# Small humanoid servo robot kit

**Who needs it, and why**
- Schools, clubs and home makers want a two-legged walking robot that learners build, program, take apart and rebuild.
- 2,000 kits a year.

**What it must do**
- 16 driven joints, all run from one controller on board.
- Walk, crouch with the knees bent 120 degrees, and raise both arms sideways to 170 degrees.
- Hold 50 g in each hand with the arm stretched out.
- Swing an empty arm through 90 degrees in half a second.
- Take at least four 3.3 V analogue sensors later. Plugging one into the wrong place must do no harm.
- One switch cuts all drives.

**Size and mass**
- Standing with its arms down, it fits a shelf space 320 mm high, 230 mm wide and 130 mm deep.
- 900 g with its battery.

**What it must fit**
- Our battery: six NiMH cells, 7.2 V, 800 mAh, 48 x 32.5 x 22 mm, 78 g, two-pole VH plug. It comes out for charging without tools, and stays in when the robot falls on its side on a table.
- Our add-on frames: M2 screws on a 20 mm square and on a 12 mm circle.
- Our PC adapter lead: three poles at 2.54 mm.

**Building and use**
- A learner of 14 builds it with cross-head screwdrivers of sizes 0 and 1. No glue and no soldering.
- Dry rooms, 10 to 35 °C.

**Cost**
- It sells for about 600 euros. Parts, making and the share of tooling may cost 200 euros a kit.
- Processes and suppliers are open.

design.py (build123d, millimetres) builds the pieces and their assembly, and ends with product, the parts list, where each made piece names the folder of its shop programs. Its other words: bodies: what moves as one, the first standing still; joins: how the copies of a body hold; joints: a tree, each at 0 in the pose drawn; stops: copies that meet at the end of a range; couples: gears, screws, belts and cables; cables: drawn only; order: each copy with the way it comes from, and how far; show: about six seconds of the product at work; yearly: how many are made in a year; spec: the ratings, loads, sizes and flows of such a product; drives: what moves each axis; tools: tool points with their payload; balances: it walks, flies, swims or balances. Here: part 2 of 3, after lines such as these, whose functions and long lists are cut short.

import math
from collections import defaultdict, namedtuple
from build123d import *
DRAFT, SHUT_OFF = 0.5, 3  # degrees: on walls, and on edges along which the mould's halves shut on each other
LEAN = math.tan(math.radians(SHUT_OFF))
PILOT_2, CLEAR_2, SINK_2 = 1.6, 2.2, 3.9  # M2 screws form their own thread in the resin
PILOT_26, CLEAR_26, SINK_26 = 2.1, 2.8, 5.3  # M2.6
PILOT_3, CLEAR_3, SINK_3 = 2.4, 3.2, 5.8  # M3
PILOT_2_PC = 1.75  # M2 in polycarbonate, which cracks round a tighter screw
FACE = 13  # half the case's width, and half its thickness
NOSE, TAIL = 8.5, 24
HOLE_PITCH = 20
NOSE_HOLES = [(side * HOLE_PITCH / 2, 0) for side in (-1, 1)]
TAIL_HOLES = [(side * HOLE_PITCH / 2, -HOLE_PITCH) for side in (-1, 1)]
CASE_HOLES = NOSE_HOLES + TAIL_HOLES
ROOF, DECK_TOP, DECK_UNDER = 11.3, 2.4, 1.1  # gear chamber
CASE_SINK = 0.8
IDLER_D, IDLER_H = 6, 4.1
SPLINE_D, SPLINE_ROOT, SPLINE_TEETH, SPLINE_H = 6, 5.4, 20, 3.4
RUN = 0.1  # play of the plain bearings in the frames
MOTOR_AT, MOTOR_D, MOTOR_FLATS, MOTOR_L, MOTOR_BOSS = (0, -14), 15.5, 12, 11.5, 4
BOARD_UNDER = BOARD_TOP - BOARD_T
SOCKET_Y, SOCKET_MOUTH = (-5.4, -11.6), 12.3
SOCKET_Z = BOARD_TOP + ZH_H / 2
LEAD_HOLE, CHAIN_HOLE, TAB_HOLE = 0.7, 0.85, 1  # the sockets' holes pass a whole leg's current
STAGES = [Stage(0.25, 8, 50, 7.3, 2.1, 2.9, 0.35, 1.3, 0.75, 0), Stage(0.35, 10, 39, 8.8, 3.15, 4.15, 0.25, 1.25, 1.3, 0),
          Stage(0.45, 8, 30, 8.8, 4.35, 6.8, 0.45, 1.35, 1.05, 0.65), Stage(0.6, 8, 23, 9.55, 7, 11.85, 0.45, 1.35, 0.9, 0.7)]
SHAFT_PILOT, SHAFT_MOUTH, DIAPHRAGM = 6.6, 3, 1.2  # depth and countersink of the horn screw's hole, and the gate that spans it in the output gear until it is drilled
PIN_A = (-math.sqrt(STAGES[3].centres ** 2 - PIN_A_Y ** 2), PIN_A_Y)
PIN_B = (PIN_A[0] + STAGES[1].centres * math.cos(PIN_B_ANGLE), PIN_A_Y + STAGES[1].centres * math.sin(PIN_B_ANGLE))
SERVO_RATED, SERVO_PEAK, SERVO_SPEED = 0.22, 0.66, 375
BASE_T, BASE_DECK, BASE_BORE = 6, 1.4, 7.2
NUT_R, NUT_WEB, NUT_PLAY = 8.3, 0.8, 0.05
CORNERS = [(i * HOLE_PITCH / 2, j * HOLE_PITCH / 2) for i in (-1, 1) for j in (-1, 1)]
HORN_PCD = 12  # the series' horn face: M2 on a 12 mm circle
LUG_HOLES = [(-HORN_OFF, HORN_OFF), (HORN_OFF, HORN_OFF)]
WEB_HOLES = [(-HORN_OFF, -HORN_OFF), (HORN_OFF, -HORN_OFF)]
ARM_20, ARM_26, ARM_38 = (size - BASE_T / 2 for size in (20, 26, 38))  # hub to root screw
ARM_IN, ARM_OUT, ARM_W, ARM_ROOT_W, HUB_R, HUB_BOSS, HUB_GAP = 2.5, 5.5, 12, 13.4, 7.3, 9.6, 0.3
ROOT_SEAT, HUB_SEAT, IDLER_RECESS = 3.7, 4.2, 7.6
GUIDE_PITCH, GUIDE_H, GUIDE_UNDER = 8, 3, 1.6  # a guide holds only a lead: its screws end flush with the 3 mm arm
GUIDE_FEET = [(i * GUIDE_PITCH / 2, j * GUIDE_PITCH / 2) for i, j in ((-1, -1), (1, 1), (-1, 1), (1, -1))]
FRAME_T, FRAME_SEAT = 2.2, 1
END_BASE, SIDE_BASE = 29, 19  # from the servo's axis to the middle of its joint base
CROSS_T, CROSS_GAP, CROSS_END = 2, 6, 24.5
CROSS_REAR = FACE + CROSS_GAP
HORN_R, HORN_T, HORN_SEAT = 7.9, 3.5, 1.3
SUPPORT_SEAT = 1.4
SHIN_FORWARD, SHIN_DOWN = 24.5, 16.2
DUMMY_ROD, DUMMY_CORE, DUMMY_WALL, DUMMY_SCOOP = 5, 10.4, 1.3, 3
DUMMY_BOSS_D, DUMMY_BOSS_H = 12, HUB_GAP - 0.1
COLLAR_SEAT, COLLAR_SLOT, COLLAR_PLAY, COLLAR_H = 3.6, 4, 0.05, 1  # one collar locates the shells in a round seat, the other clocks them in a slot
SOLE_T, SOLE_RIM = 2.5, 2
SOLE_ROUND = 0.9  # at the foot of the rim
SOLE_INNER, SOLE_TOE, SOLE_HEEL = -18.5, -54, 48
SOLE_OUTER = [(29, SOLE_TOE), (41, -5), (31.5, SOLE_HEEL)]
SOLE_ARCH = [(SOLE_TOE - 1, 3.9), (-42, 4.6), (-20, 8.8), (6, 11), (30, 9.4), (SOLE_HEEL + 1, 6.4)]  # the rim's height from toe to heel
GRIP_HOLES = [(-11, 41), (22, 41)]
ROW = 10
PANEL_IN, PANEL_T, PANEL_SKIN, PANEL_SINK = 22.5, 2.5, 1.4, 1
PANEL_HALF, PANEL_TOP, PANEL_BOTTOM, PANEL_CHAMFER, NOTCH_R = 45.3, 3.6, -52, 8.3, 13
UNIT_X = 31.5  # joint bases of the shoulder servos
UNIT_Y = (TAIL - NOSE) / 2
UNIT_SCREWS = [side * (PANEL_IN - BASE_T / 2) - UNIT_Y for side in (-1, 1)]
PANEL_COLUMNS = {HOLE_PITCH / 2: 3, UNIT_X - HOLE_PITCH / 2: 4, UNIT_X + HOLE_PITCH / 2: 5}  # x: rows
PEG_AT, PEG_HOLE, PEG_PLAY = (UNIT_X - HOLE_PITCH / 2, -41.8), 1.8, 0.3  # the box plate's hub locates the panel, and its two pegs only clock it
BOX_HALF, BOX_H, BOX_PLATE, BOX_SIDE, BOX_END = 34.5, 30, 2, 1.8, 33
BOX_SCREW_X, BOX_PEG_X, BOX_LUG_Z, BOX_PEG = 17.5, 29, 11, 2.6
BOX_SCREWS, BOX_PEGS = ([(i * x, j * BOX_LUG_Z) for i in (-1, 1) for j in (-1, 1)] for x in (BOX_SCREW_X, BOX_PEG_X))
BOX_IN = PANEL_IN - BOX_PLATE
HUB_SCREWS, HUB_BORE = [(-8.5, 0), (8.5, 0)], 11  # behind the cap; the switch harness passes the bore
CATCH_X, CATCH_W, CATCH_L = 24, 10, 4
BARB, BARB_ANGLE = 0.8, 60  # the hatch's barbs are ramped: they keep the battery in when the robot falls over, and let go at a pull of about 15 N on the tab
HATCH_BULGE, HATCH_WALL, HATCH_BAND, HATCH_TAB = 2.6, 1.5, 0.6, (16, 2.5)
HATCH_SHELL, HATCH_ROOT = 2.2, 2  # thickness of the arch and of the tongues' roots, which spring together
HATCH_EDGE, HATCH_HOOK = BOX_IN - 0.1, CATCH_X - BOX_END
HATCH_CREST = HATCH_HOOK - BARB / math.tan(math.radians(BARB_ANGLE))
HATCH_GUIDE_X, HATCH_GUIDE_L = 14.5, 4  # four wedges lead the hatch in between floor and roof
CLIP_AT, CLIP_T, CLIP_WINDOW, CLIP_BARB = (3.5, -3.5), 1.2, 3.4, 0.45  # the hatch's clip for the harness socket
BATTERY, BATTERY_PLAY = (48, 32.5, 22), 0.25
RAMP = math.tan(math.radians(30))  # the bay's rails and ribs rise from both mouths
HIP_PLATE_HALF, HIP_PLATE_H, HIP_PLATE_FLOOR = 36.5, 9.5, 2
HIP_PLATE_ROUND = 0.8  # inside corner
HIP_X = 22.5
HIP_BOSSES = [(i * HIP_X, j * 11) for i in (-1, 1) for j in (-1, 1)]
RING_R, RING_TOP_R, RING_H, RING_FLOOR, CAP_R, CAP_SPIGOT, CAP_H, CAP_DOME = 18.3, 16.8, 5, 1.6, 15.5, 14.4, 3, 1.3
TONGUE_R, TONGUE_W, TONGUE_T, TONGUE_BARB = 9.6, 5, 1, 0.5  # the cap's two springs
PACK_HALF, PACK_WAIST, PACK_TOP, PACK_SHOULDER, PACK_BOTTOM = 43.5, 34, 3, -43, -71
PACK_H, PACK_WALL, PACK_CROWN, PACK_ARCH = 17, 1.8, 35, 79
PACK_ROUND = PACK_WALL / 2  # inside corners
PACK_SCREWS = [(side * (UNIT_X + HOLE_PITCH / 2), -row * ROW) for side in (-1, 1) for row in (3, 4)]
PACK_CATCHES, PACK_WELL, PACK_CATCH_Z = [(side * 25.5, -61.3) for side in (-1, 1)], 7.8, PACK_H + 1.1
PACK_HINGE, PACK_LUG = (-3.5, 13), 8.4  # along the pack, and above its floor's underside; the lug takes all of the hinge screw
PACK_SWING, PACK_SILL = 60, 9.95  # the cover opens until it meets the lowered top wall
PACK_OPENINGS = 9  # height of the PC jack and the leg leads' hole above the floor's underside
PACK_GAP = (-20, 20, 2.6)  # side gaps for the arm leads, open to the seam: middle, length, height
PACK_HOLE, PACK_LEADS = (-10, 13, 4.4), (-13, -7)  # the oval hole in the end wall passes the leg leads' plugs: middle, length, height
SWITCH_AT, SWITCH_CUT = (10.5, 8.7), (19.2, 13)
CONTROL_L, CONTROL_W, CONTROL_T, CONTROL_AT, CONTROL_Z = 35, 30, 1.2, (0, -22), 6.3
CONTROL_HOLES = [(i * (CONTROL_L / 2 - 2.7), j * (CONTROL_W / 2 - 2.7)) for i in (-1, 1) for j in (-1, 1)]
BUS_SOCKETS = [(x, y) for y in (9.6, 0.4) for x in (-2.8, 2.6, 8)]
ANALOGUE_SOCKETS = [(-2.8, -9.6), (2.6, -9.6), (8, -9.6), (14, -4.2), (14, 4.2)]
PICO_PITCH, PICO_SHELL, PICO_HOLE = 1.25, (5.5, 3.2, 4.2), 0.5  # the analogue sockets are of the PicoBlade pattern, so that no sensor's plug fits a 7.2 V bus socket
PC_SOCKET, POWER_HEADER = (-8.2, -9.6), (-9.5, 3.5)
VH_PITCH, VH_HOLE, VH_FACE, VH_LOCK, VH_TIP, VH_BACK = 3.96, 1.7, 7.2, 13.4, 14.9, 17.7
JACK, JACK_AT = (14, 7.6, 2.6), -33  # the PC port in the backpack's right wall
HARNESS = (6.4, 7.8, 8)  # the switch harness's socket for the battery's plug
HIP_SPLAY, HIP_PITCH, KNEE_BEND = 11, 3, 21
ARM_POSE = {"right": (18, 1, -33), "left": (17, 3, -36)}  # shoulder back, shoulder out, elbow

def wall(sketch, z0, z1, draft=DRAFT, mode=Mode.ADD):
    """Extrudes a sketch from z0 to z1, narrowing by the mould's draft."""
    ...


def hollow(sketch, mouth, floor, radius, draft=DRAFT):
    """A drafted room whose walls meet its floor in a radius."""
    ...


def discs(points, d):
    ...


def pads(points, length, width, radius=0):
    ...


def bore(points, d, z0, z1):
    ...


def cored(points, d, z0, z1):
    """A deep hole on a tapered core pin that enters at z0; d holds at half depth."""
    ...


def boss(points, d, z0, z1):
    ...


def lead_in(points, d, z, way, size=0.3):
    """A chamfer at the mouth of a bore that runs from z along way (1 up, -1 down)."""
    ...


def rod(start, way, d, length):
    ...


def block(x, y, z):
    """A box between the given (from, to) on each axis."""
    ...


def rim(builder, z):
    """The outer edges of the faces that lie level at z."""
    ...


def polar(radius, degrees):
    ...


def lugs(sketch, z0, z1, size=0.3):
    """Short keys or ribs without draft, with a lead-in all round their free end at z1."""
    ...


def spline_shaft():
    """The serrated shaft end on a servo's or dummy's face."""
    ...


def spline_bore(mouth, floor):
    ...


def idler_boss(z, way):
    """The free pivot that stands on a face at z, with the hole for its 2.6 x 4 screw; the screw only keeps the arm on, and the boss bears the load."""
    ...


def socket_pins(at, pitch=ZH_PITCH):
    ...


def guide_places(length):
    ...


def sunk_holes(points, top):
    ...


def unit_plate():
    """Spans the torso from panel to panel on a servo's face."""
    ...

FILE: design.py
def unit_holes(top):
    sunk_holes(CASE_HOLES, top)
    bore([(0, y) for y in UNIT_SCREWS], CLEAR_26, 0, top)
    bore([(0, y) for y in UNIT_SCREWS], SINK_26, SUPPORT_SEAT, top)


def make_supporter():
    with BuildPart() as supporter:
        add(unit_plate())
        with BuildSketch(Plane.XY.offset(FRAME_T)):  # the turning joint base bears on this ring
            Circle(12.3)
            Circle(10.3, mode=Mode.SUBTRACT)
            Rectangle(2 * FACE, SINK_2 + 1, mode=Mode.SUBTRACT)
            with Locations((0, FACE)):
                Rectangle(SINK_26 + 1, FACE, mode=Mode.SUBTRACT)
        extrude(amount=HORN_T - FRAME_T - 0.1)
        bore([(0, 0)], 2 * (HORN_R + RUN), 0, FRAME_T)
        wall(pads([(side * (HORN_R + 1), 0) for side in (-1, 1)], 2.2, SINK_2 - 0.2), FRAME_SEAT, FRAME_T, 0, Mode.SUBTRACT)
        unit_holes(FRAME_T)
    return supporter.part


def make_bottom_spacer():
    recess = DUMMY_BOSS_H + 2 * RUN
    with BuildPart() as spacer:
        add(unit_plate())
        bore([(0, 0)], DUMMY_BOSS_D + 4 * RUN, 0, recess)  # room for the boss on a dummy's face
        bore([(0, 0)], IDLER_D + 2 * RUN, 0, FRAME_T)
        lead_in([(0, 0)], IDLER_D + 2 * RUN, recess, 1)
        unit_holes(FRAME_T)
    return spacer.part


def make_horn():
    with BuildSketch() as recesses:
        for angle in (45, 135):
            with Locations(polar(HORN_PCD / 2 + 2, angle)):
                SlotCenterToCenter(4, SINK_2, rotation=angle)
    with BuildPart() as horn:
        wall(discs([(0, 0)], 2 * HORN_R), HORN_T, HUB_GAP)
        boss([(0, 0)], BASE_BORE - RUN, HORN_T, HUB_SEAT)
        boss(WEB_HOLES, CLEAR_2 - 0.1, HORN_T, HORN_T + BASE_DECK - 0.1)
        spline_bore(HUB_GAP, SPLINE_H)
        bore([(0, 0)], CLEAR_3, SPLINE_H, HUB_SEAT)
        bore(LUG_HOLES, CLEAR_2, HUB_GAP, HORN_T)
        wall(recesses.sketch, HUB_GAP, HORN_SEAT, 0, Mode.SUBTRACT)
    return horn.part


def make_cable_guide():
    with BuildPart() as guide:
        with BuildSketch(Plane.XY.offset(GUIDE_UNDER)):
            for angle in (45, -45):
                Rectangle(GUIDE_PITCH * math.sqrt(2), 2.8, rotation=angle)
            Circle(2.6)
        extrude(amount=1.1)
        wall(discs(GUIDE_FEET, 3.9), 0, GUIDE_H, 0)
        boss(GUIDE_FEET[2:], PILOT_2 - 0.1, 0, -1.5)
        bore(GUIDE_FEET[:2], CLEAR_2 - 0.1, 0, GUIDE_H)
        bore(GUIDE_FEET[2:], 1.8, 1, GUIDE_H)
    return guide.part


# ---------------------------------------------------------------- dummy servo: head, neck and hands

def dummy_outline(inset=0.0):
    rod_d = DUMMY_ROD + 2 * inset * 0.3
    with BuildSketch() as sketch:
        with Locations((0, (inset - HOLE_PITCH) / 2)):
            Rectangle(2 * (DUMMY_CORE - inset), HOLE_PITCH + 0.8 - inset)
        Circle(NOSE - 0.3 - inset)
        add(discs(CASE_HOLES, rod_d), mode=Mode.SUBTRACT if inset else Mode.ADD)
    return sketch.sketch


def dummy_scoops(grow=0.0):
    """The three hollows that lighten each face."""
    with BuildSketch() as sketch:
        with Locations(*[(side * 13.7, -HOLE_PITCH / 2) for side in (-1, 1)]):
            Circle(7.7 + grow)
        with Locations((0, -22.3)):
            Circle(7.3 + grow)
    return sketch.sketch


def dummy_hollow():
    with BuildPart() as room:
        wall(dummy_outline(DUMMY_WALL), 0, FACE - DUMMY_WALL)
        wall(dummy_scoops(DUMMY_WALL), FACE, FACE - DUMMY_SCOOP - DUMMY_WALL, mode=Mode.SUBTRACT)
    return room.part


def dummy_arch(side):
    """The shallow channel across the seam in the tail, in which a lead can lie; it opens toward side along x."""
    with BuildPart() as arch:
        with BuildSketch(Plane.XZ.offset(HOLE_PITCH - 0.2)):
            with Locations((side * 2.5, 0)):
                Circle(4.5)
                Rectangle(5, 9, align=(Align.MIN if side > 0 else Align.MAX, Align.CENTER))
            Trapezoid(14.6, 5, 90 - SHUT_OFF, align=(Align.CENTER, Align.MIN), mode=Mode.INTERSECT)
        extrude(amount=1.2)
    return arch.part


def dummy_shell(side):
    """Half of a dummy, from its seam at z = 0 to its face."""
    floor = FACE - DUMMY_SCOOP
    with BuildPart() as shell:
        wall(dummy_outline(), 0, FACE)
        wall(dummy_scoops(), FACE, floor, 0, Mode.SUBTRACT)
        add(dummy_hollow(), mode=Mode.SUBTRACT)
        bore([(0, -HOLE_PITCH / 2)], 3.4, 0, FACE)
        bore([(side * 8, -HOLE_PITCH / 2) for side in (-1, 1)], 1.2, floor - 0.4, floor)
        add(dummy_arch(side), mode=Mode.SUBTRACT)
        boss([(0, 0)], DUMMY_BOSS_D, FACE, FACE + DUMMY_BOSS_H)
    return shell.part


def make_dummy_upper():
    with BuildPart() as shell:
        add(dummy_shell(-1))
        boss([(0, 0)], 6, FACE - DUMMY_WALL, FACE - 4.2)
        spline_shaft()
        cored([(0, 0)], PILOT_3, FACE + SPLINE_H, FACE + SPLINE_H - SHAFT_PILOT)
        lead_in([(0, 0)], PILOT_3, FACE + SPLINE_H, -1, (SHAFT_MOUTH - PILOT_3) / 2)
        cored(CASE_HOLES, PILOT_2, 0, FACE)
        bore([NOSE_HOLES[0]], COLLAR_SEAT, 0, COLLAR_H + 0.1)
        with BuildSketch():
            with Locations(TAIL_HOLES[1]):
                SlotOverall(COLLAR_SLOT, COLLAR_SEAT, rotation=-45)
        extrude(amount=COLLAR_H + 0.1, mode=Mode.SUBTRACT)
    return shell.part


def make_dummy_lower():
    with BuildPart() as shell:
        add(dummy_shell(1))
        idler_boss(FACE, 1)
        lugs(discs([NOSE_HOLES[1], TAIL_HOLES[0]], COLLAR_SEAT - COLLAR_PLAY), 0, -COLLAR_H)
        cored(CASE_HOLES, CLEAR_2, -COLLAR_H, FACE)
    return shell.part


# ---------------------------------------------------------------- soles

def sole_outline(inset=0.0):
    toe, widest, heel = SOLE_OUTER
    corners = [(heel[0] - inset, SOLE_HEEL - inset), (SOLE_INNER + inset, SOLE_HEEL - inset), (SOLE_INNER + inset, SOLE_TOE + inset), (toe[0] - inset, SOLE_TOE + inset)]
    with BuildSketch() as sketch:
        with BuildLine():
            Polyline(*corners)
            ThreePointArc(corners[3], (widest[0] - inset, widest[1]), corners[0])
        make_face()
        fillet(sketch.vertices().group_by(Axis.Y)[-1], 5 - inset)
        fillet(sketch.vertices().group_by(Axis.Y)[0], 11 - inset)
    return sketch.sketch


def make_left_sole():
    top = max(z for _, z in SOLE_ARCH) + 1
    with BuildPart() as sole:
        wall(sole_outline(), 0, top, 2)
        hollow(sole_outline(SOLE_RIM), top, SOLE_T, SOLE_ROUND, 2)
        with BuildSketch(Plane.YZ):  # the rim rises in an arch
            with BuildLine():
                Spline(*SOLE_ARCH)
                Polyline(SOLE_ARCH[-1], (SOLE_ARCH[-1][0], top + 1), (SOLE_ARCH[0][0], top + 1), SOLE_ARCH[0])
            make_face()
        extrude(amount=60, both=True, mode=Mode.SUBTRACT)
        fillet(sole.faces().filter_by(GeomType.EXTRUSION).edges(), 0.6)
        bore(CORNERS, CLEAR_2, 0, SOLE_T)
        bore(CORNERS, SINK_2, 0, 1.1)
        bore(GRIP_HOLES, 4, SOLE_T - 1, SOLE_T)
        bore(GRIP_HOLES, CLEAR_2, 0, SOLE_T)
    return sole.part


def make_right_sole():
    with BuildPart() as sole:
        add(mirror(make_left_sole(), Plane.YZ, mode=Mode.PRIVATE))
    return sole.part


# ---------------------------------------------------------------- torso

def panel_outline(inset=0.0):
    x, top, bottom, cut = PANEL_HALF - inset, PANEL_TOP - inset, PANEL_BOTTOM + inset, PANEL_CHAMFER - inset * 0.6
    with BuildSketch() as sketch:
        Polygon((-x, top), (-x, bottom + cut), (cut - x, bottom), (x - cut, bottom), (x, bottom + cut), (x, top), align=None)
        fillet(sketch.vertices(), 3.6 - inset)
        with Locations((0, PANEL_BOTTOM)):
            Circle(NOTCH_R + inset, mode=Mode.SUBTRACT)
    return sketch.sketch


def make_body_panel():
    sunk = [(side * x, -row * ROW) for x, rows in PANEL_COLUMNS.items() for row in range(rows) for side in (-1, 1)]
    plain = [(side * x, y) for x, y in (PEG_AT, (HOLE_PITCH / 2, -3 * ROW)) for side in (-1, 1)]
    with BuildSketch() as waffle:
        add(panel_outline(1.5))
        add(pads([(0, y) for y in (-5, -15, -25, -35.5)], 2 * PANEL_HALF, 1), mode=Mode.SUBTRACT)
        add(pads([(x, -25) for x in (-35.5, -15.75, 0, 15.75, 35.5)], 1, 60), mode=Mode.SUBTRACT)
        add(discs(sunk, 5.8), mode=Mode.SUBTRACT)
        add(discs(plain, 4.2), mode=Mode.SUBTRACT)
        add(pads([(side * (BOX_SCREW_X - 0.15), PANEL_BOTTOM + BOX_LUG_Z) for side in (-1, 1)], 4.5, 4.4))  # room for the heads of the box's screws
    with BuildPart() as panel:
        wall(panel_outline(), 0, PANEL_T, 1)
        fillet(rim(panel, PANEL_T), 0.8)
        wall(Sketch([bay for bay in waffle.faces() if bay.area > 8]), 0, PANEL_T - PANEL_SKIN, 0, Mode.SUBTRACT)
        bore(sunk, CLEAR_2, 0, PANEL_T)
        bore(sunk, SINK_2, PANEL_T - PANEL_SINK, PANEL_T)
        bore(plain, PEG_HOLE, 0, PANEL_T)
        bore([(0, -5.2)], 1.8, PANEL_T - 0.3, PANEL_T)
    return panel.part


def ramped(places, thick, z0, z1):
    """Ribs from mouth to mouth of the battery box, at the given y, that rise from z0 to z1 on a ramp at each end."""
    flat = BOX_END - abs(z1 - z0) / RAMP
    with BuildPart() as ribs:
        with BuildSketch(Plane.XZ):
            make_face(Wire.make_polygon([(-BOX_END, z0), (BOX_END, z0), (flat, z1), (-flat, z1)]).edges())
        extrude(amount=BOX_H, both=True)
        wall(pads([(0, y) for y in places], 2 * BOX_HALF, thick), z0, z1, mode=Mode.INTERSECT)
    return ribs.part


def make_box_plate():
    """Front or rear of the battery box; z = 0 lies against the panel, and the hub fills the panel's notch."""
    with BuildPart() as plate:
        wall(pads([(0, 0)], 2 * BOX_HALF, BOX_H, 1), -BOX_PLATE, 0, 1)
        with BuildSketch():
            Circle(NOTCH_R - RUN)
            Circle(NOTCH_R - 1.8, mode=Mode.SUBTRACT)
            with Locations(*[(x + math.copysign(1, x), y) for x, y in HUB_SCREWS]):
                SlotCenterToCenter(2, 4.4)
        extrude(amount=PANEL_T)
        boss([(side * PEG_AT[0], PEG_AT[1] - PANEL_BOTTOM) for side in (-1, 1)], PEG_HOLE - PEG_PLAY, 0, 1.5)
        wall(pads([(side * x, 0) for x in (14.8, 19) for side in (-1, 1)], 1, 16), -BOX_PLATE, -BOX_PLATE - 1.2, 0)
        add(ramped((-6.4, 6.4), 1.3, -BOX_PLATE, BATTERY[1] / 2 + BATTERY_PLAY - PANEL_IN))  # guide the battery
        wall(pads([(side * (CATCH_X - CATCH_L / 2), 0) for side in (-1, 1)], CATCH_L, CATCH_W + 0.6), -BOX_PLATE, 0, 0, Mode.SUBTRACT)
        bore([(0, 0)], HUB_BORE, -BOX_PLATE, 0)
        bore(HUB_SCREWS, PILOT_2_PC, -BOX_PLATE, PANEL_T)
        bore(BOX_SCREWS, CLEAR_2, -BOX_PLATE, 0)
        bore(BOX_PEGS, BOX_PEG, -BOX_PLATE, 0)
        lead_in(BOX_PEGS, BOX_PEG, -BOX_PLATE, 1)
    return plate.part


def box_pilots(way):
    return [rod((side * BOX_SCREW_X, way * (BATTERY[1] / 2 + BATTERY_PLAY - 0.1), BOX_H / 2 - BOX_LUG_Z), (0, way, 0), PILOT_2_PC, 5) for side in (-1, 1)]


def make_box_side():
    """Floor or roof of the battery box; z = 0 is its outside. Two pegs locate each plate, and two screws hold it."""
    rail, level, deep = (BOX_H - BATTERY[2]) / 2 - BATTERY_PLAY, BOX_H / 2 - BOX_LUG_Z, BOX_IN - BATTERY[1] / 2 - BATTERY_PLAY
    inner, outer = BOX_PEG_X - 2.1, BOX_PEG_X + 2.3
    with BuildSketch() as peg_lugs:  # they lie behind the plates' ramps
        Polygon((inner, BOX_IN), (inner, BOX_IN - 2.4), (BOX_END - 2.4 / RAMP, BOX_IN - 2.4), (outer, BOX_IN - (BOX_END - outer) * RAMP), (outer, BOX_IN), align=None)
        mirror(about=Plane.YZ)
        mirror(about=Plane.XZ)
    with BuildPart() as side:
        wall(pads([(0, 0)], 2 * BOX_END, 2 * BOX_IN), 0, BOX_SIDE, 0)
        wall(peg_lugs.sketch, BOX_SIDE, level + 2.2)
        wall(pads([(i * BOX_SCREW_X, j * (BOX_IN - deep / 2)) for i in (-1, 1) for j in (-1, 1)], 4.4, deep), BOX_SIDE, level + 2.2)
        add(ramped((-6, 6), 1.2, BOX_SIDE, rail))  # the battery slides in on these
        bore(HIP_BOSSES, CLEAR_2, 0, BOX_SIDE)
        add([rod((i * BOX_PEG_X, j * (BOX_IN - 1), level), (0, j, 0), BOX_PEG - 0.15, BOX_PLATE + 0.9) for i in (-1, 1) for j in (-1, 1)])
        add(box_pilots(1) + box_pilots(-1), mode=Mode.SUBTRACT)
    return side.part


def hatch_arch(inset):
    """The hatch bulges outward between the two plates."""
    radius = (BOX_IN ** 2 + HATCH_BULGE ** 2) / (2 * HATCH_BULGE)
    return rod((0, BOX_H, BOX_HALF - BOX_END + HATCH_BULGE - radius), (0, -1, 0), 2 * (radius - inset), 2 * BOX_H)


def clip_window(side):
    """The window under the barb in one cheek of the hatch's clip."""
    (x, y), inner = CLIP_AT, HARNESS[1] / 2
    return block((x - CLIP_WINDOW / 2, x + CLIP_WINDOW / 2), (y + side * (inner - CLIP_BARB - 0.1), y + side * (inner + CLIP_T + 0.3)), (-HARNESS[0], 0))


def socket_clip():
    """Two barbed cheeks and a sill hold the harness socket; the cheeks' ends are the battery's stop."""
    (x, y), (high, wide, long), stop, root = CLIP_AT, HARNESS, BATTERY[0] / 2 + BATTERY_PLAY - BOX_END, HATCH_BULGE + 0.6
    with BuildPart() as clip:
        with BuildSketch(Plane.YZ.offset(x)):
            with Locations((y, 0)):
                for side in (-1, 1):
                    corners = [(side * (wide / 2 + 0.3), -high), (side * (wide / 2 - CLIP_BARB), -high), (side * (wide / 2 - CLIP_BARB), -high - 0.4), (side * (wide / 2 + 0.3), stop + 0.3)]
                    Polygon(*corners[::side], align=None)
        extrude(amount=CLIP_WINDOW / 2 - 0.1, both=True)
        wall(pads([(x, y + side * (wide + CLIP_T) / 2) for side in (-1, 1)], long, CLIP_T + 0.1), root, stop)
        wall(pads([(x + side * (long - CLIP_T) / 2, y) for side in (-1, 1)], CLIP_T, wide + CLIP_T), root, 0)
        wall(pads([(x, y + side * wide / 2) for side in (-1, 1)], long - CLIP_T, 2 * CLIP_BARB + 0.4), root, 0)
        wall(pads([(x + (long + CLIP_T) / 2 - 0.05, y)], CLIP_T, wide), root, -1.6)  # takes the plug's push
        add([clip_window(1), clip_window(-1)], mode=Mode.SUBTRACT)
    return clip.part


def make_hatch():
    """Closes an end of the battery box; z = 0 lies on the ends of floor and roof. A finger behind its tab pulls it off."""
    edge, crest, tip, inside = HATCH_EDGE, HATCH_CREST, HATCH_HOOK - CATCH_L + 0.4, BOX_H / 2 - BOX_SIDE
    with BuildPart() as room:
        wall(pads([(0, 0)], 2 * (edge - HATCH_ROOT), 2 * inside), 0, 5, 1)
        add(hatch_arch(HATCH_SHELL), mode=Mode.INTERSECT)
    with BuildPart() as tongues:  # two tapered springs with pointed ends, barbed into the plates' windows
        with BuildSketch(Plane.XZ):
            Polygon((edge - HATCH_ROOT, 0), (edge - 0.9, tip), (edge - 0.1, tip), (BOX_IN + BARB, crest - 0.3), (BOX_IN + BARB, crest), (BOX_IN, HATCH_HOOK), (edge, 0), align=None)
            mirror(about=Plane.YZ)
        extrude(amount=CATCH_W, both=True)
        with BuildSketch(Plane.YZ):
            Polygon((0, 0), (0, tip), (CATCH_W / 2 - 1.6, tip), (CATCH_W / 2 + (crest - 0.3) * LEAN, crest - 0.3), (CATCH_W / 2, 0), align=None)
            mirror(about=Plane.YZ)
        extrude(amount=BOX_HALF, both=True, mode=Mode.INTERSECT)
    with BuildPart() as guides:
        with BuildSketch(Plane.YZ):
            Polygon((inside - 3.5, 2), (inside - 3.4, -HATCH_GUIDE_L), (inside - 0.1 - (HATCH_GUIDE_L - 1) * RAMP, -HATCH_GUIDE_L), (inside - 0.1, -1), (inside - 0.1, 0),
                    (inside + 0.5, 0), (inside + 0.5, 2), align=None)
            mirror(about=Plane.YZ)
        extrude(amount=BOX_HALF, both=True)
        wall(pads([(side * HATCH_GUIDE_X, 0) for side in (-1, 1)], 1.3, BOX_H), 2, -HATCH_GUIDE_L, mode=Mode.INTERSECT)
    with BuildPart() as rims:  # a raised band along each edge
        wall(pads([(0, 0)], 2 * edge, BOX_H - 0.2), 0, 5, 1)
        add(hatch_arch(-HATCH_BAND), mode=Mode.INTERSECT)
    with BuildPart() as field:
        wall(pads([(0, 0)], 2 * BOX_HALF, BOX_H - 5), 6, 0, 2)
        add(hatch_arch(0), mode=Mode.SUBTRACT)
    with BuildPart() as hatch:
        add(rims.part)
        add([field.part, room.part], mode=Mode.SUBTRACT)
        wall(pads([(0, BOX_H / 2 + HATCH_TAB[1] / 2 - 0.5)], HATCH_TAB[0], HATCH_TAB[1] + 1, 1), 0, HATCH_WALL, 0)
        add([tongues.part, guides.part, socket_clip()])
        wall(pads([(side * 10.5, 0) for side in (-1, 1)], 3, 13, 1), 0, 6, 0, Mode.SUBTRACT)
    return hatch.part


def make_hip_plate():
    screw_holes = [(side * HIP_X + x, y) for side in (-1, 1) for x, y in CORNERS]
    with BuildPart() as plate:
        wall(pads([(0, 0)], 2 * HIP_PLATE_HALF, 2 * PANEL_IN, 6), HIP_PLATE_H, 0, 1)
        fillet(rim(plate, 0), 1.2)
        hollow(pads([(0, 0)], 2 * HIP_PLATE_HALF - 3.2, 2 * PANEL_IN - 3.2, 4.4), HIP_PLATE_H, HIP_PLATE_FLOOR, HIP_PLATE_ROUND, 1)
        wall(pads([(x, 0) for x in (-HIP_X, 0, HIP_X)], 1.3, 2 * PANEL_IN - 2), HIP_PLATE_FLOOR, HIP_PLATE_H - 2)
        boss(HIP_BOSSES, 4.4, HIP_PLATE_FLOOR, HIP_PLATE_H)
        cored(HIP_BOSSES, PILOT_2_PC, HIP_PLATE_H, HIP_PLATE_H - 5.5)
        bore(screw_holes, CLEAR_2, 0, HIP_PLATE_FLOOR)
        bore(screw_holes, SINK_2, HIP_PLATE_FLOOR, HIP_PLATE_FLOOR + HIP_PLATE_ROUND)  # flat seats where the heads reach into the radius
    return plate.part


def make_lock_ring():
    """Clamps the panel's notch to the box plate's hub; z = 0 lies on the panel."""
    with BuildPart() as ring:
        with BuildSketch(Plane.XZ) as section:
            Polygon((0, 0), (RING_R, 0), (RING_R - 0.1, 2.4), (RING_TOP_R + 0.3, 2.9), (RING_TOP_R, RING_H), (CAP_SPIGOT, RING_H), (CAP_SPIGOT, RING_H - 2.6),
                    (CAP_SPIGOT - 0.8, RING_FLOOR), (0, RING_FLOOR), align=None)
        revolve(axis=Axis.Z)
        lead_in([(0, 0)], 2 * CAP_SPIGOT, RING_H, -1)
        with BuildSketch():  # below the panel a skirt reaches back to the box
            Circle(RING_R)
            Circle(RING_R - 1.8, mode=Mode.SUBTRACT)
            with Locations((0, -0.2)):
                Rectangle(3 * RING_R, RING_R + 1, align=(Align.CENTER, Align.MIN), mode=Mode.SUBTRACT)
        extrude(amount=0.1 - PANEL_T)
        wall(pads([(0, -RING_TOP_R)], 7, 6), RING_H - 1.6, RING_H, 0, Mode.SUBTRACT)  # a notch for the finger nail under the cap
        bore(HUB_SCREWS, CLEAR_2, 0, RING_FLOOR)
        wall(pads([(0, side * (TONGUE_R - 1)) for side in (-1, 1)], TONGUE_W + 0.6, 2.1), 0, RING_FLOOR, 0, Mode.SUBTRACT)
    return ring.part

def make_cap():
    """Presses into the lock ring; the barbs of its tongues are ramped both ways, so that it pulls off again."""
    spigot, inside = CAP_SPIGOT - 0.15, CAP_SPIGOT - 1.4
    back, crest, hook = TONGUE_R - TONGUE_T, TONGUE_R + TONGUE_BARB, -RING_H
    with BuildPart() as tongues:
        with BuildSketch(Plane.YZ):
            Polygon((back - 0.1, CAP_H), (back, hook - 2), (TONGUE_R - 0.1, hook - 2), (crest, hook - TONGUE_BARB - 0.3), (crest, hook - TONGUE_BARB), (TONGUE_R, hook),
                    (TONGUE_R, 0), (crest + 0.05, 0), (crest + 0.1, CAP_H), align=None)
            mirror(about=Plane.YZ)
        extrude(amount=TONGUE_W, both=True)
        wall(pads([(0, 0)], TONGUE_W, 2 * CAP_R), CAP_H, hook - 3, mode=Mode.INTERSECT)
    with BuildPart() as cap:
        with BuildSketch(Plane.XZ) as section:
            with BuildLine():
                Polyline((inside - 0.1, CAP_H - 1.3), (inside, -2.2), (spigot - 0.3, -2.2), (spigot, -1.9), (spigot, 0), (CAP_R, 0), (CAP_R - 0.1, CAP_H))
                TangentArc((0, CAP_H + CAP_DOME), (CAP_R - 0.1, CAP_H), tangent=(1, 0))
                Line((0, CAP_H + CAP_DOME), (0, CAP_H + CAP_DOME - 1.6))
                TangentArc((0, CAP_H + CAP_DOME - 1.6), (inside - 0.1, CAP_H - 1.3), tangent=(1, 0))
            make_face()
            fillet([v for v in section.vertices() if abs(v.X - CAP_R + 0.1) < 0.01], 0.7)
        revolve(axis=Axis.Z)
        wall(pads([(0, 0)], TONGUE_W + 2, 3 * CAP_R), 0, -3, 0, Mode.SUBTRACT)
        add(tongues.part)
        bore([(0, 0)], 2.4, CAP_H + CAP_DOME - 0.5, CAP_H + CAP_DOME)
    return cap.part


def pack_outline(inset=0.0):
    x, waist, bottom = PACK_HALF - inset, PACK_WAIST - inset, PACK_BOTTOM + inset
    with BuildSketch() as sketch:
        with BuildLine():
            Polyline((0, PACK_TOP - inset), (x, PACK_TOP - inset), (x, PACK_SHOULDER + inset * 0.4))
            RadiusArc((x, PACK_SHOULDER + inset * 0.4), (waist, bottom), -36 - inset)
            Line((waist, bottom), (0, bottom))
            mirror(about=Plane.YZ)
        make_face()
        fillet([v for v in sketch.vertices() if abs(v.X) > 1], 3 - inset)
    return sketch.sketch


def pack_gaps():
    middle, length, height = PACK_GAP
    return [block((side * (PACK_HALF - PACK_WALL - 0.4), side * (PACK_HALF + 0.4)), (middle - length / 2, middle + length / 2), (PACK_H - height, PACK_H + 1)) for side in (-1, 1)]


def pack_side_openings(side):
    """The hinge screw's hole; on +x also the PC jack's seat."""
    inner = PACK_HALF - PACK_WALL - 0.4
    seat = block((inner, PACK_HALF + 1), (JACK_AT - JACK[1] / 2, JACK_AT + JACK[1] / 2), (PACK_OPENINGS, PACK_OPENINGS + JACK[2]))
    return [rod((side * inner, *PACK_HINGE), (side, 0, 0), CLEAR_26, 4), *([seat] if side > 0 else [])]


def pack_end_openings():
    (x, z), (length, height) = SWITCH_AT, SWITCH_CUT
    through = (PACK_BOTTOM - 1, PACK_BOTTOM + PACK_WALL + 0.8)
    with BuildPart() as oval:
        with BuildSketch(Plane.XZ.offset(-through[1])):
            with Locations((PACK_HOLE[0], PACK_OPENINGS + PACK_HOLE[2] / 2)):
                SlotOverall(*PACK_HOLE[1:])
        extrude(amount=through[1] - through[0])
    return [block((x - length / 2, x + length / 2), through, (z - height / 2, z + height / 2)), oval.solid()]


def hinge_relief():
    """Room for the cover's top edge as it swings round the hinge screws."""
    (y, z), radius = PACK_HINGE, PACK_H - PACK_HINGE[1] - 0.1
    with BuildPart() as relief:
        with BuildSketch(Plane.YZ):
            Polygon((y, z), (y + radius - 0.1, z), (y + radius, PACK_SILL), (PACK_TOP + 2, PACK_SILL), (PACK_TOP + 2, PACK_H + 1), (y, PACK_H + 1), align=None)
            with Locations(PACK_HINGE):
                Circle(radius - 0.1, mode=Mode.SUBTRACT)
        extrude(amount=PACK_HALF + 2, both=True)
    return relief.part


def make_backpack_base():
    posts = [(CONTROL_AT[0] + x, CONTROL_AT[1] + y) for x, y in CONTROL_HOLES]
    with BuildPart() as base:
        wall(pack_outline(), PACK_H, 0, 1)
        chamfer(rim(base, PACK_H), 0.3)
        hollow(pack_outline(PACK_WALL), PACK_H, PACK_WALL, PACK_ROUND, 1)
        wall(pads([(x - math.copysign(0.45, x), y) for x, y in PACK_SCREWS], 3.6, 4.2, 0.8), PACK_WALL, 7.5)
        boss(posts, 4.4, PACK_WALL, CONTROL_Z)
        boss(PACK_CATCHES, 5.6, PACK_WALL, PACK_CATCH_Z - 0.1)  # they reach through the cover, so that the short screws go in with all their length
        cored(PACK_SCREWS, PILOT_2, 0, 6.3)
        cored(posts, PILOT_2, CONTROL_Z, 0.9)
        cored(PACK_CATCHES, PILOT_26, PACK_CATCH_Z, PACK_CATCH_Z - 5)
        cored(PACK_CATCHES, 2.8, 0, PACK_CATCH_Z - 6.5)
        bore([(0, PANEL_BOTTOM)], HUB_BORE, 0, PACK_WALL)
        lead_in([(0, PANEL_BOTTOM)], HUB_BORE, PACK_WALL, -1, 0.6)
        bore([(x, PANEL_BOTTOM + y) for x, y in HUB_SCREWS], CLEAR_2, 0, PACK_WALL)
        add([*pack_side_openings(1), *pack_side_openings(-1), *pack_end_openings(), *pack_gaps(), hinge_relief()], mode=Mode.SUBTRACT)
    return base.part


def pack_arch(inset):
    return rod((0, PACK_TOP + 5, PACK_CROWN - PACK_ARCH), (0, -1, 0), 2 * (PACK_ARCH - inset), PACK_TOP - PACK_BOTTOM + 10)


def hinge_hole(side):
    return rod((side * (PACK_HALF - PACK_WALL - PACK_LUG - 0.5), *PACK_HINGE), (side, 0, 0), PILOT_26, PACK_LUG + 0.6)


def make_backpack_cover():
    """The arched lid, with four posts for sensors and further frames; in the base's frame."""
    posts = [(side * 28, y) for side in (-1, 1) for y in (-8, -38)]
    ears = [(side * (PACK_HALF - PACK_WALL - PACK_LUG / 2 - 0.1), PACK_HINGE[0]) for side in (-1, 1)]
    with BuildPart() as room:
        wall(pack_outline(PACK_WALL), PACK_H, PACK_CROWN, 1)
        add(pack_arch(PACK_WALL), mode=Mode.INTERSECT)
        fillet(room.faces().sort_by(Axis.Z)[-1].edges(), PACK_ROUND)
        wall(discs(PACK_CATCHES, PACK_WELL + 2 * PACK_WALL), PACK_CROWN, PACK_H, mode=Mode.SUBTRACT)
        wall(pads([(side * (PACK_HALF - PACK_WALL - 1), PACK_HINGE[0]) for side in (-1, 1)], 3, 4.2), 25, PACK_H, mode=Mode.SUBTRACT)
    with BuildPart() as hinge:
        wall(pads(ears, PACK_LUG, 5.6, 0.8), 30, PACK_HINGE[1] - 3)
        add(pack_arch(PACK_WALL / 2), mode=Mode.INTERSECT)
    studs = [(math.copysign(19, x), y) for x, y in posts]
    cross_at, ring_at, pad_top = (0, -16), (0, -36), PACK_CROWN + 0.8
    cross_tips = [(x, cross_at[1] + y) for x, y in (polar(9, angle) for angle in (45, 135, 225, 315))]
    with BuildSketch() as seats:  # a raised cross for a joint base, and a horseshoe round the hole for a sensor's lead
        with Locations(ring_at):
            Circle(8.5)
            Circle(6.3, mode=Mode.SUBTRACT)
            Rectangle(20, 10, align=(Align.CENTER, Align.MAX), mode=Mode.SUBTRACT)
        add(discs([(side * 7.4, ring_at[1]) for side in (-1, 1)], 3.6))
        with Locations(cross_at):
            for angle in (45, -45):
                SlotOverall(22, 4, rotation=angle)
            Circle(5.5)
    with BuildPart() as cover:
        wall(pack_outline(), PACK_H, PACK_CROWN + 1, 1)
        add(pack_arch(0), mode=Mode.INTERSECT)
        fillet(cover.faces().sort_by(Axis.Z)[-1].edges(), 1.2)
        boss(posts, 5, 28, PACK_CROWN + 0.5)
        wall(pads([(x - math.copysign(8.5, x), y) for x, y in posts], 17, 1.8), 28.5, PACK_CROWN + 0.3)
        boss(studs, 3.6, 31, PACK_CROWN + 0.3)
        wall(seats.sketch, PACK_CROWN - 1.2, pad_top, 0)
        add(room.part, mode=Mode.SUBTRACT)
        add(hinge.part)
        wall(pads(ears, PACK_LUG - 3.2, 2.4, 0.8), 30, PACK_H + 0.2, mode=Mode.SUBTRACT)  # cores the lugs
        cored(posts, PILOT_2, PACK_CROWN + 0.5, 30.5)
        wall(discs(PACK_CATCHES, PACK_WELL), PACK_CROWN, PACK_CATCH_Z, mode=Mode.SUBTRACT)
        bore(PACK_CATCHES, 5.7, PACK_H, PACK_CATCH_Z)
        bore(studs, PILOT_2, PACK_CROWN - 2.2, pad_top)
        bore(cross_tips, PILOT_2, PACK_CROWN - 0.6, pad_top)
        bore([cross_at], 6.5, PACK_CROWN - 0.2, pad_top)
        bore([ring_at], 5, 30, PACK_CROWN)
        add([hinge_hole(1), hinge_hole(-1)], mode=Mode.SUBTRACT)
    return cover.part


def control_board_outline():
    return pads([(0, 0)], CONTROL_L, CONTROL_W, 1)


def make_control_board():
    with BuildPart() as board:
        wall(control_board_outline(), 0, CONTROL_T, 0)
        bore(CONTROL_HOLES, CLEAR_2, 0, CONTROL_T)
        bore([pin for at in BUS_SOCKETS + [PC_SOCKET] for pin in socket_pins(at)], LEAD_HOLE, 0, CONTROL_T)
        bore([pin for at in ANALOGUE_SOCKETS for pin in socket_pins(at, PICO_PITCH)], PICO_HOLE, 0, CONTROL_T)
        bore([(POWER_HEADER[0], POWER_HEADER[1] + side * VH_PITCH / 2) for side in (-1, 1)], VH_HOLE, 0, CONTROL_T)
    return board.part


# ---------------------------------------------------------------- other bought parts

def vh_pins(start, size=1.14):
    return [block((-VH_TIP, start), (y - size / 2, y + size / 2), (3.2 - size / 2, 3.2 + size / 2)) for y in (-VH_PITCH / 2, VH_PITCH / 2)]


def vh_lock():
    return block((-VH_LOCK, 2 - VH_FACE), (-2.9, 2.9), (6, 7))


def make_power_header():
    """JST VH, two poles, side entry; it stands on z = 0 and its pins point to -x."""
    with BuildPart() as header:
        add([block((-VH_FACE, 3.2 - VH_FACE), (-3.9, 3.9), (0, 6)), vh_lock(), *vh_pins(0)])
        wall(discs([(0, side * VH_PITCH / 2) for side in (-1, 1)], VH_HOLE - 0.1), 4, -CONTROL_T - 1, 0)
    return header.part


def make_power_plug():
    with BuildPart() as plug:
        add(block((-VH_BACK, -VH_FACE), (-3.9, 3.9), (0.4, 6)))
        add(vh_pins(0, 1.12), mode=Mode.SUBTRACT)
    return plug.part


def make_harness_socket():
    """Wire-to-wire mate of the VH plug, in the power header's frame; it is clipped into the left hatch."""
    with BuildPart() as socket:
        add([block((-VH_FACE, HARNESS[2] - VH_FACE), (-HARNESS[1] / 2, HARNESS[1] / 2), (0, HARNESS[0])), vh_lock(), *vh_pins(-VH_FACE)])
    return socket.part


def make_pc_jack():
    """The PC lead's three-pole housing at 2.54 pitch; its mouth is on +x."""
    behind, flank = JACK[0] / 2 - PACK_WALL - 0.1, JACK[1] / 2 - 0.2
    with BuildPart() as jack:
        Box(JACK[0], JACK[1] - 0.3, JACK[2] - 0.3)
        with BuildSketch():  # snap wedges
            Polygon((behind, flank), (behind - 0.2, flank + 0.75), (behind - 6, flank), align=None)
            mirror(about=Plane.XZ)
        extrude(amount=0.9, both=True)
        add(block((JACK[0] / 2, JACK[0] / 2 + 1), (-JACK[1] / 2 - 1, JACK[1] / 2 + 1), (-JACK[2] / 2 - 1, JACK[2] / 2 + 1)))
        add([rod((JACK[0] / 2 + 1, k * 2.54, 0), (-1, 0, 0), 1, 7) for k in (-1, 0, 1)], mode=Mode.SUBTRACT)
    return jack.part


def make_battery():
    with BuildPart() as battery:
        Box(*BATTERY)
        fillet(battery.edges().filter_by(Axis.X), 5)
    return battery.part


def make_switch_housing():
    """Rocker switch 21 x 15: its rim seats on z = 0."""
    length, width = SWITCH_CUT[0] - 0.3, SWITCH_CUT[1] - 0.3
    with BuildPart() as housing:
        wall(pads([(0, 0)], 21, 15, 1), 0, 2, 0)
        chamfer(rim(housing, 2), 0.5)
        wall(pads([(0, 0)], length, width), 0, -12.5, 0)
        with BuildSketch(Plane.XZ):  # snap wedges
            Polygon((length / 2 - 0.05, -1.5), (length / 2 + 0.7, -2.9), (length / 2 - 0.05, -8), align=None)
            mirror(about=Plane.YZ)
        extrude(amount=2.9, both=True)
        wall(pads([(0, 0)], 16.9, 11.3), -4.6, 2, 0, Mode.SUBTRACT)
        add(rod((0, -6.1, 1), (0, 1, 0), 1.3, 12.2), mode=Mode.SUBTRACT)
        wall(pads([(0, 0), (7, 0)], 0.8, 4.8), -12.5, -20, 0)
    return housing.part


def make_switch_rocker():
    with BuildPart() as rocker:
        with BuildSketch(Plane.XZ):
            Circle(8.3)
            Polygon((0, 1.3), (8.3, 2.8), (8.3, -2), (-8.3, -2), (-8.3, 2.8), align=None, mode=Mode.INTERSECT)
        extrude(amount=5.5, both=True)
        add(rod((0, -6.05, 0), (0, 1, 0), 1.2, 12.1))
    return rocker.part


SCREWS = {  # thread, pitch, length, head across, head high, as sold
    "Screw M2x6": (2, 0.4, 6, 3.6, 0.8, "low-head Phillips PH0 screw M2x6"),
    "Screw M2x8": (2, 0.4, 8, 3.6, 0.8, "low-head Phillips PH0 screw M2x8"),
    "Case screw": (2, 0.6, 20, 3.4, 0.8, "low-head Phillips PH0 tapping screw 2x20"),
    "Root screw": (2.6, 0.45, 10, 5, 1.7, "binding-head Phillips PH1 screw M2.6x10"),
    "Idler screw": (2.6, 0.9, 4, 7, 0.9, "flat wafer-head Phillips PH0 tapping screw 2.6x4"),
    "Pivot screw": (2.6, 0.9, 4, 7, 0.9, "flat wafer-head Phillips PH0 tapping screw 2.6x4, black"),
    "Horn screw": (3, 0.5, 6, 5.4, 1.3, "low-head Phillips PH1 screw M3x6"),
}


def make_screw(name):
    d, _, length, head, high, _ = SCREWS[name]
    with BuildPart() as screw:
        with BuildSketch(Plane.XZ):
            Polygon((0, -length), (d / 2 - 0.25, -length), (d / 2, 0.25 - length), (d / 2, 0), (head / 2, 0), (head / 2, high * 0.6), (head / 2 - high * 0.4, high),
                    (0, high), align=None)
        revolve(axis=Axis.Z)
        with BuildSketch(Plane.XY.offset(high)):
            for angle in (0, 90):
                Rectangle(d * 0.95, d * 0.24, rotation=angle)
        extrude(amount=-high * 0.8, mode=Mode.SUBTRACT)
    return screw.part


# ---------------------------------------------------------------- where every copy sits, on which body, and how it comes in

X, Y, Z = Vector(1, 0, 0), Vector(0, 1, 0), Vector(0, 0, 1)
SIDES = {"right": -1, "left": 1}
PLACES, BODIES = defaultdict(list), defaultdict(list, torso=[])
JOINS, JOINTS, COUPLES, DRIVES, SERVOS, GUIDES, TOOLS = [], [], [], [], {}, defaultdict(list), []
FLIP = Rot(0, 180, 0)


def facing(z, y, at=(0, 0, 0)):
    return Location(Plane(at, x_dir=y.cross(z), z_dir=z))


def point(frame, at=(0, 0, 0)):
    return [round(v, 4) for v in (frame * Pos(*at)).position]


def heading(frame, way=Z):
    return [round(v, 6) for v in (frame * Pos(*way)).position - frame.position]


def upper_face(frame):
    return frame * Pos(0, 0, FACE)


def lower_face(frame):
    return frame * FLIP * Pos(0, 0, FACE)


def copy(piece, place, body):
    PLACES[piece].append(place)
    BODIES[body].append(f"{piece}-{len(PLACES[piece])}")
    return BODIES[body][-1]


def step(names, frame=None, way=Z, travel=40):
    return {"put": list(names)} if frame is None else {"put": list(names), "from": heading(frame, way), "travel": travel}


def put(piece, place, body, way=Z, travel=40):
    return step([copy(piece, place, body)], place, way, travel)


def first(piece, place, body):
    return step([copy(piece, place, body)])


def screws(piece, frame, points, z, body):
    """Screws whose heads bear at z of the frame, and which are driven down its z."""
    return step([copy(piece, frame * Pos(x, y, z), body) for x, y in points], frame, Z, 30)


def group(name, steps, frame=None, way=Z, travel=80):
    return [{"group": name, "steps": steps}, step(["@" + name], frame, way, travel)]


def bearing_of(a, b):
    return math.degrees(math.atan2(b[1] - a[1], b[0] - a[0]))


def meshed(wheel_at, wheel_turn, stage, pinion_at):
    """How far a stage's pinion is turned when its teeth stand in the wheel's gaps."""
    line = bearing_of(wheel_at, pinion_at)
    return line + 180 - (180 - stage.wheel * (line - wheel_turn)) / stage.pinion


def plug_in(mouth, socket, body):
    name = copy("Lead plug", mouth, body)
    JOINS.append([name, socket, "press"])  # a plug with a friction lock that is pulled out by hand
    return name


def servo(name, at, body, shaft, shaft_body, framed, leads=2):
    """One servo: its case sits at `at` on body, its output is turned to shaft.

    Motor and potentiometer are soldered to the board in the open, and go in with it. The servo is tested and packed with all four case screws;
    those that hold a frame are taken out and refitted through it, and stand here only once
    """
    turn = bearing_of((0, 0), heading(at.inverse() * shaft, X))
    middle = copy("Middle case", at, body)
    can = copy("Motor can", at * Pos(*MOTOR_AT), body)
    pot, wiper = copy("Potentiometer", at, body), copy("Potentiometer shaft", shaft, shaft_body)
    output = copy("Output gear", shaft, shaft_body)
    train, wheel_at = [], (0, 0)
    for stage, piece, axle in zip(STAGES[::-1], ("Third gear", "Second gear", "First gear", "Motor rotor"), (PIN_A, PIN_B, PIN_A, MOTOR_AT)):
        turn, wheel_at, gear = meshed(wheel_at, turn, stage, axle), axle, f"{name} {piece.lower()}"
        train.append((gear, copy(piece, at * Pos(*axle) * Rot(0, 0, turn), gear), -stage.wheel / stage.pinion))
        JOINTS.append({"name": gear, "type": "hinge", "on": body, "moves": gear, "at": point(at, (*axle, 0)), "axis": heading(at)})
    board = copy("Servo board", at * Pos(0, 0, BOARD_UNDER), body)
    mouths = [at * facing(X, Z, (SOCKET_MOUTH, y, SOCKET_Z)) for y in SOCKET_Y]
    sockets = [copy("Servo socket", mouth, body) for mouth in mouths]
    pins = [copy(piece, at * Pos(*axle, DECK_UNDER), body) for piece, axle in (("Main pin", PIN_A), ("Gear pin", PIN_B))]
    upper, bottom = copy("Upper case", at, body), copy("Bottom case", at, body)
    JOINS.extend([part, board, "solder"] for part in (can, pot, *sockets))
    JOINS.extend([[output, wiper, "press"], *[[part, middle, "press"] for part in (*pins, upper, bottom)], *[[pin, upper, "press"] for pin in pins]])
    SERVOS[name] = {"at": at, "body": body, "train": train, "output": output, "motor": [can, train[-1][1]], "mouths": mouths}
    inside = [step([board]), *[step([socket], at) for socket in sockets], step([can, train[-1][1]], at), step([pot, wiper], at)]
    steps = [step([middle]), *group(name + " board", inside, at, -Z, 40), step(pins, at),
             *[step([gear], at) for _, gear, _ in train[2::-1]], step([output], at), step([upper], at), step([bottom], at, -Z)]
    if bare := [(-x, y) for x, y in CASE_HOLES if (x, y) not in framed]:
        steps.append(screws("Case screw", lower_face(at), bare, -CASE_SINK, body))
    return steps + [step([plug_in(mouth, socket, body)], at, X, 15) for mouth, socket in list(zip(mouths, sockets))[:leads]]


def axis(name, on, moves, frame, way, limits, pose):
    """A driven axis, with its servo's gear train; limits count from the upright stance, and are what the brackets and leads allow of the servo's 270 degrees."""
    unit = SERVOS[name]
    JOINTS.append({"name": name, "type": "hinge", "on": on, "moves": moves, "at": point(frame), "axis": heading(frame, way), "range": [limit - pose for limit in limits]})
    sense = round(Vector(heading(frame, way)).dot(Vector(heading(unit["at"])))) * (1 if unit["body"] == on else -1)
    drive, driver = name, unit["output"]
    for joint, gear, ratio in unit["train"]:
        COUPLES.append({"follows": joint, "drive": drive, "ratio": ratio * sense, "between": [gear, driver]})
        drive, driver, sense = joint, gear, 1
    DRIVES.append({"joint": name, "by": unit["motor"], "rated": SERVO_RATED, "peak": SERVO_PEAK, "speed": SERVO_SPEED, "brake": False})


def joint_base(deck, body):
    return [first("Joint base", deck, body), put("Joint nut", deck, body)]


def base_about(frame, middle, open_side, y=None):
    """The deck of a joint base whose middle is given."""
    return frame * facing(open_side, y or (Y if abs(open_side.Y) < 0.5 else Z), middle) * Pos(0, 0, -BASE_T / 2)


def base_pair(name, deck, body):
    """Two joint bases, deck to deck, each screwed into the other's nut."""
    other = deck * Rot(180, 0, 0)
    return [*joint_base(deck, body), *group(name + " second base", joint_base(other, body), other),
            *[screws("Screw M2x8", side, WEB_HOLES, BASE_DECK + NUT_WEB, body) for side in (deck, other)]]


def horn_base(name, shaft, body):
    """A joint base on a horn, put on an output shaft."""
    horn = upper_face(shaft)
    deck = horn * Pos(0, 0, HORN_T)
    steps = [*joint_base(deck, body), put("Horn", horn, body, -Z), screws("Screw M2x8", horn * FLIP, LUG_HOLES, -HORN_SEAT, body)]
    return [*group(name, steps, horn), screws("Horn screw", horn, [(0, 0)], HUB_SEAT, body)]


def frame_pair(pieces, at, holes, roots, body, seat=FRAME_T):
    """A frame on each face of a servo or dummy; the lower one is held by the case screws."""
    steps = []
    for piece, face, screw, side in zip(pieces, (upper_face(at), lower_face(at)), ("Screw M2x6", "Case screw"), (1, -1)):
        steps.append([put(piece, face, body), screws(screw, face, [(side * x, y) for x, y in holes], FRAME_SEAT, body)])
        if roots:
            steps[-1].append(screws("Root screw", face, [(side * x, y) for x, y in roots], seat, body))
    return steps


def framed(pieces, at, holes, roots, body, bases, seat=FRAME_T):
    """Upper frame, then the joint bases that it keys into, then the lower frame."""
    upper, lower = frame_pair(pieces, at, holes, roots, body, seat)
    return upper[:2] + bases + upper[2:] + lower


def guides(face, length, body):
    steps = []
    for along in guide_places(length):
        place = face * Pos(0, along, ARM_OUT)
        GUIDES[body].append(place)
        steps += [put("Cable guide", place, body), screws("Screw M2x6", place, GUIDE_FEET[:2], GUIDE_H, body)]
    return steps


def fork(hub, size, body, name, rest, servo_first, pivot_body, guided=0, pivot="Pivot screw"):
    """Drive arm, then the rest of the limb from the idler side, then the idler arm. hub: z toward the drive arm, y toward the root."""
    length, drive, idler = size - BASE_T / 2, upper_face(hub), lower_face(hub)
    arm = put(f"Drive arm {size}", drive, body)
    fixing = [screws("Horn screw", drive, [(0, 0)], HUB_SEAT, body), screws("Root screw", drive, [(0, length)], ROOT_SEAT, body)][::1 if servo_first else -1]
    steps = [arm, fixing[0], *group(name, rest, hub, -Z), fixing[1], put(f"Idler arm {size}", idler, body), screws("Root screw", idler, [(0, length)], ROOT_SEAT, body),
             screws(pivot, idler, [(0, 0)], IDLER_H, pivot_body)]
    return steps + (guides(drive if guided > 0 else idler, length, body) if guided else [])


def dummy(at, body):
    return [first("Dummy upper", at, body), put("Dummy lower", at * FLIP, body)]


def side_framed(at, side, body, bases):
    pieces = ("Side frame A", "Side frame B")[::side]
    return framed(pieces, at, [(side * HOLE_PITCH / 2, y) for y in (0, -HOLE_PITCH)], [(side * SIDE_BASE, -HOLE_PITCH)], body, bases)


def cross_block(roll, pitch, frame, body, fork_frame, fork_body, pitch_shaft, pitch_body, last):
    """Two servos with crossing axes, and the roll fork's drive arm between them. frame: y to the rear, the cases run toward -z.

    The pitch fork goes on its spline half a turn from the origin mark, so that the upright stance is the middle of the servo's travel.
    """
    rear = facing(-Y, Z, (0, CROSS_REAR + FACE, 0))
    roll_at, pitch_at = frame * rear, frame * facing(X, Z)
    arm, cheek, cover = upper_face(fork_frame * facing(Y, Z)), upper_face(pitch_at), lower_face(pitch_at)
    lean = math.tan(math.radians(DRAFT))
    flange = [copy("Screw M2x6", upper_face(roll_at) * Pos(x, y, CROSS_T - lean * (FACE - x - 1.8)), body) for x, y in TAIL_HOLES]
    return [*servo(roll, roll_at, body, fork_frame * rear, fork_body, [], 1 if last else 2),
            put("Cross drive arm", arm, fork_body, -Z), screws("Horn screw", upper_face(roll_at), [(0, 0)], HUB_SEAT, fork_body),
            put("Cross frame", cheek, body, -X), step(flange, roll_at),
            *group(pitch + " servo", servo(pitch, pitch_at, body, pitch_shaft * Rot(0, 0, 180), pitch_body, CASE_HOLES), pitch_at, -Z),
            screws("Screw M2x6", cheek, CASE_HOLES, FRAME_SEAT, body), put("Cross cover", cover, body), screws("Case screw", cover, CASE_HOLES, FRAME_SEAT, body)]


def close_cross_fork(fork_frame, body, block_body):
    rear, front = (upper_face(fork_frame * facing(way, Z)) for way in (Y, -Y))
    return [screws("Root screw", rear, [(0, ARM_26)], ROOT_SEAT, body), put("Cross idler arm", front, body),
            screws("Root screw", front, [(0, ARM_26)], ROOT_SEAT, body), screws("Idler screw", front, [(0, 0)], IDLER_H, block_body)]


THIGH = ARM_38 + BASE_T + ARM_20
SHIN = SHIN_DOWN + ARM_38
UPPER_ARM = END_BASE + ARM_38
FOREARM = END_BASE + BASE_T + ARM_26
SHOULDER_X = UNIT_X + FACE + HORN_T + BASE_T / 2 + ARM_26
ANKLE_Z = SOLE_T + BASE_T / 2 + ARM_26
SHIN_LEAN = HIP_PITCH + KNEE_BEND
LEG_DROP = THIGH * math.cos(math.radians(HIP_PITCH)) + SHIN * math.cos(math.radians(SHIN_LEAN)) + SHIN_FORWARD * math.sin(math.radians(SHIN_LEAN))
HIP_Z = ANKLE_Z + LEG_DROP * math.cos(math.radians(HIP_SPLAY))
HIP_PLATE_Z = PANEL_BOTTOM - BOX_H / 2 - HIP_PLATE_H
TORSO = Pos(0, 0, HIP_Z + ARM_26 + BASE_T / 2 - HIP_PLATE_Z)
PACK = TORSO * facing(Y, Z, (0, PANEL_IN + PANEL_T, 0))
CONTROL = PACK * Pos(*CONTROL_AT, CONTROL_Z)
SWITCH = PACK * Pos(SWITCH_AT[0], PACK_BOTTOM, PACK_H) * Rot(1, 0, 0) * facing(-Y, Z, (0, 0, SWITCH_AT[1] - PACK_H))
POWER = CONTROL * Pos(*POWER_HEADER, CONTROL_T)
HATCHES = {side: TORSO * facing(s * X, Z, (s * BOX_END, 0, PANEL_BOTTOM)) for side, s in SIDES.items()}
BATTERY_PORT = HATCHES["left"] * Pos(CLIP_AT[0] + VH_FACE - HARNESS[2] / 2, CLIP_AT[1]) * Rot(180, 0, 0)
PC_PORT = PACK * Pos(PACK_HALF - 0.07 - JACK[0] / 2, JACK_AT, PACK_OPENINGS + JACK[2] / 2)
FRAMES = {"torso": TORSO}


def leg(side):
    s = SIDES[side]
    hip, thigh, shin, ankle, foot = (f"{side} {link}" for link in ("hip", "thigh", "shin", "ankle", "foot"))
    pelvis = Pos(s * HIP_X, 0, HIP_Z)
    FRAMES[hip] = pelvis * Rot(0, -s * HIP_SPLAY, 0)
    FRAMES[thigh] = FRAMES[hip] * Rot(HIP_PITCH, 0, 0)
    knee = FRAMES[thigh] * Pos(0, 0, -THIGH)
    FRAMES[shin] = knee * Rot(KNEE_BEND, 0, 0)
    shin_end = FRAMES[shin] * Pos(0, -SHIN_FORWARD, -SHIN)
    FRAMES[ankle] = shin_end * Rot(-SHIN_LEAN, 0, 0)
    FRAMES[foot] = FRAMES[ankle] * Rot(0, s * HIP_SPLAY, 0)
    hip_hub, knee_hub, ankle_hub = FRAMES[thigh] * facing(X, -Z), knee * facing(X, Z), shin_end * facing(-X, Z)
    knee_at = FRAMES[shin] * facing(X, Y)
    foot_deck, sole = base_about(FRAMES[foot], (0, 0, -ARM_26), Z), FRAMES[foot] * Pos(0, 0, -ANKLE_Z)

    hip_steps = cross_block(hip + " roll", hip + " pitch", FRAMES[hip], hip, pelvis, "torso", hip_hub, thigh, False)
    thigh_steps = base_pair(thigh, FRAMES[thigh] * Pos(0, 0, -ARM_38 - BASE_T / 2), thigh)
    shin_steps = [*servo(side + " knee", knee_at, shin, knee_hub, thigh, TAIL_HOLES),
                  *sum(frame_pair(("Shin bracket A", "Shin bracket B"), knee_at, TAIL_HOLES, [], shin), [])]
    ankle_steps = [*cross_block(ankle + " roll", ankle + " pitch", FRAMES[ankle] * FLIP, ankle, FRAMES[foot] * FLIP, foot, ankle_hub, shin, True),
                   *group(foot + " base", joint_base(foot_deck, foot), foot_deck, -Y), *close_cross_fork(FRAMES[foot] * FLIP, foot, ankle)]
    steps = [*hip_steps, *fork(hip_hub, 38, thigh, thigh + " bases", thigh_steps, True, hip, s), *fork(knee_hub, 20, thigh, shin, shin_steps, False, shin, s),
             *fork(ankle_hub, 38, shin, ankle, ankle_steps, False, ankle, -s),
             put(side.capitalize() + " sole", sole, foot, -Z), screws("Screw M2x6", sole * FLIP, CORNERS, -1.1, foot)]
    axis(hip + " roll", "torso", hip, pelvis, -s * Y, (-35, 80), HIP_SPLAY)
    axis(hip + " pitch", hip, thigh, FRAMES[hip], X, (-115, 20), HIP_PITCH)
    axis(side + " knee", thigh, shin, knee, X, (0, 140), KNEE_BEND)
    axis(ankle + " pitch", shin, ankle, shin_end, X, (-105, 20), -SHIN_LEAN)
    axis(ankle + " roll", ankle, foot, FRAMES[ankle], s * Y, (-70, 70), HIP_SPLAY)
    return [*group(side + " leg", steps, pelvis, -Z), *close_cross_fork(pelvis, "torso", hip)]


def shoulder_shaft(side):
    return TORSO * Pos(SIDES[side] * UNIT_X, UNIT_Y, -ROW) * Rot(ARM_POSE[side][0], 0, 0) * facing(SIDES[side] * X, Y)
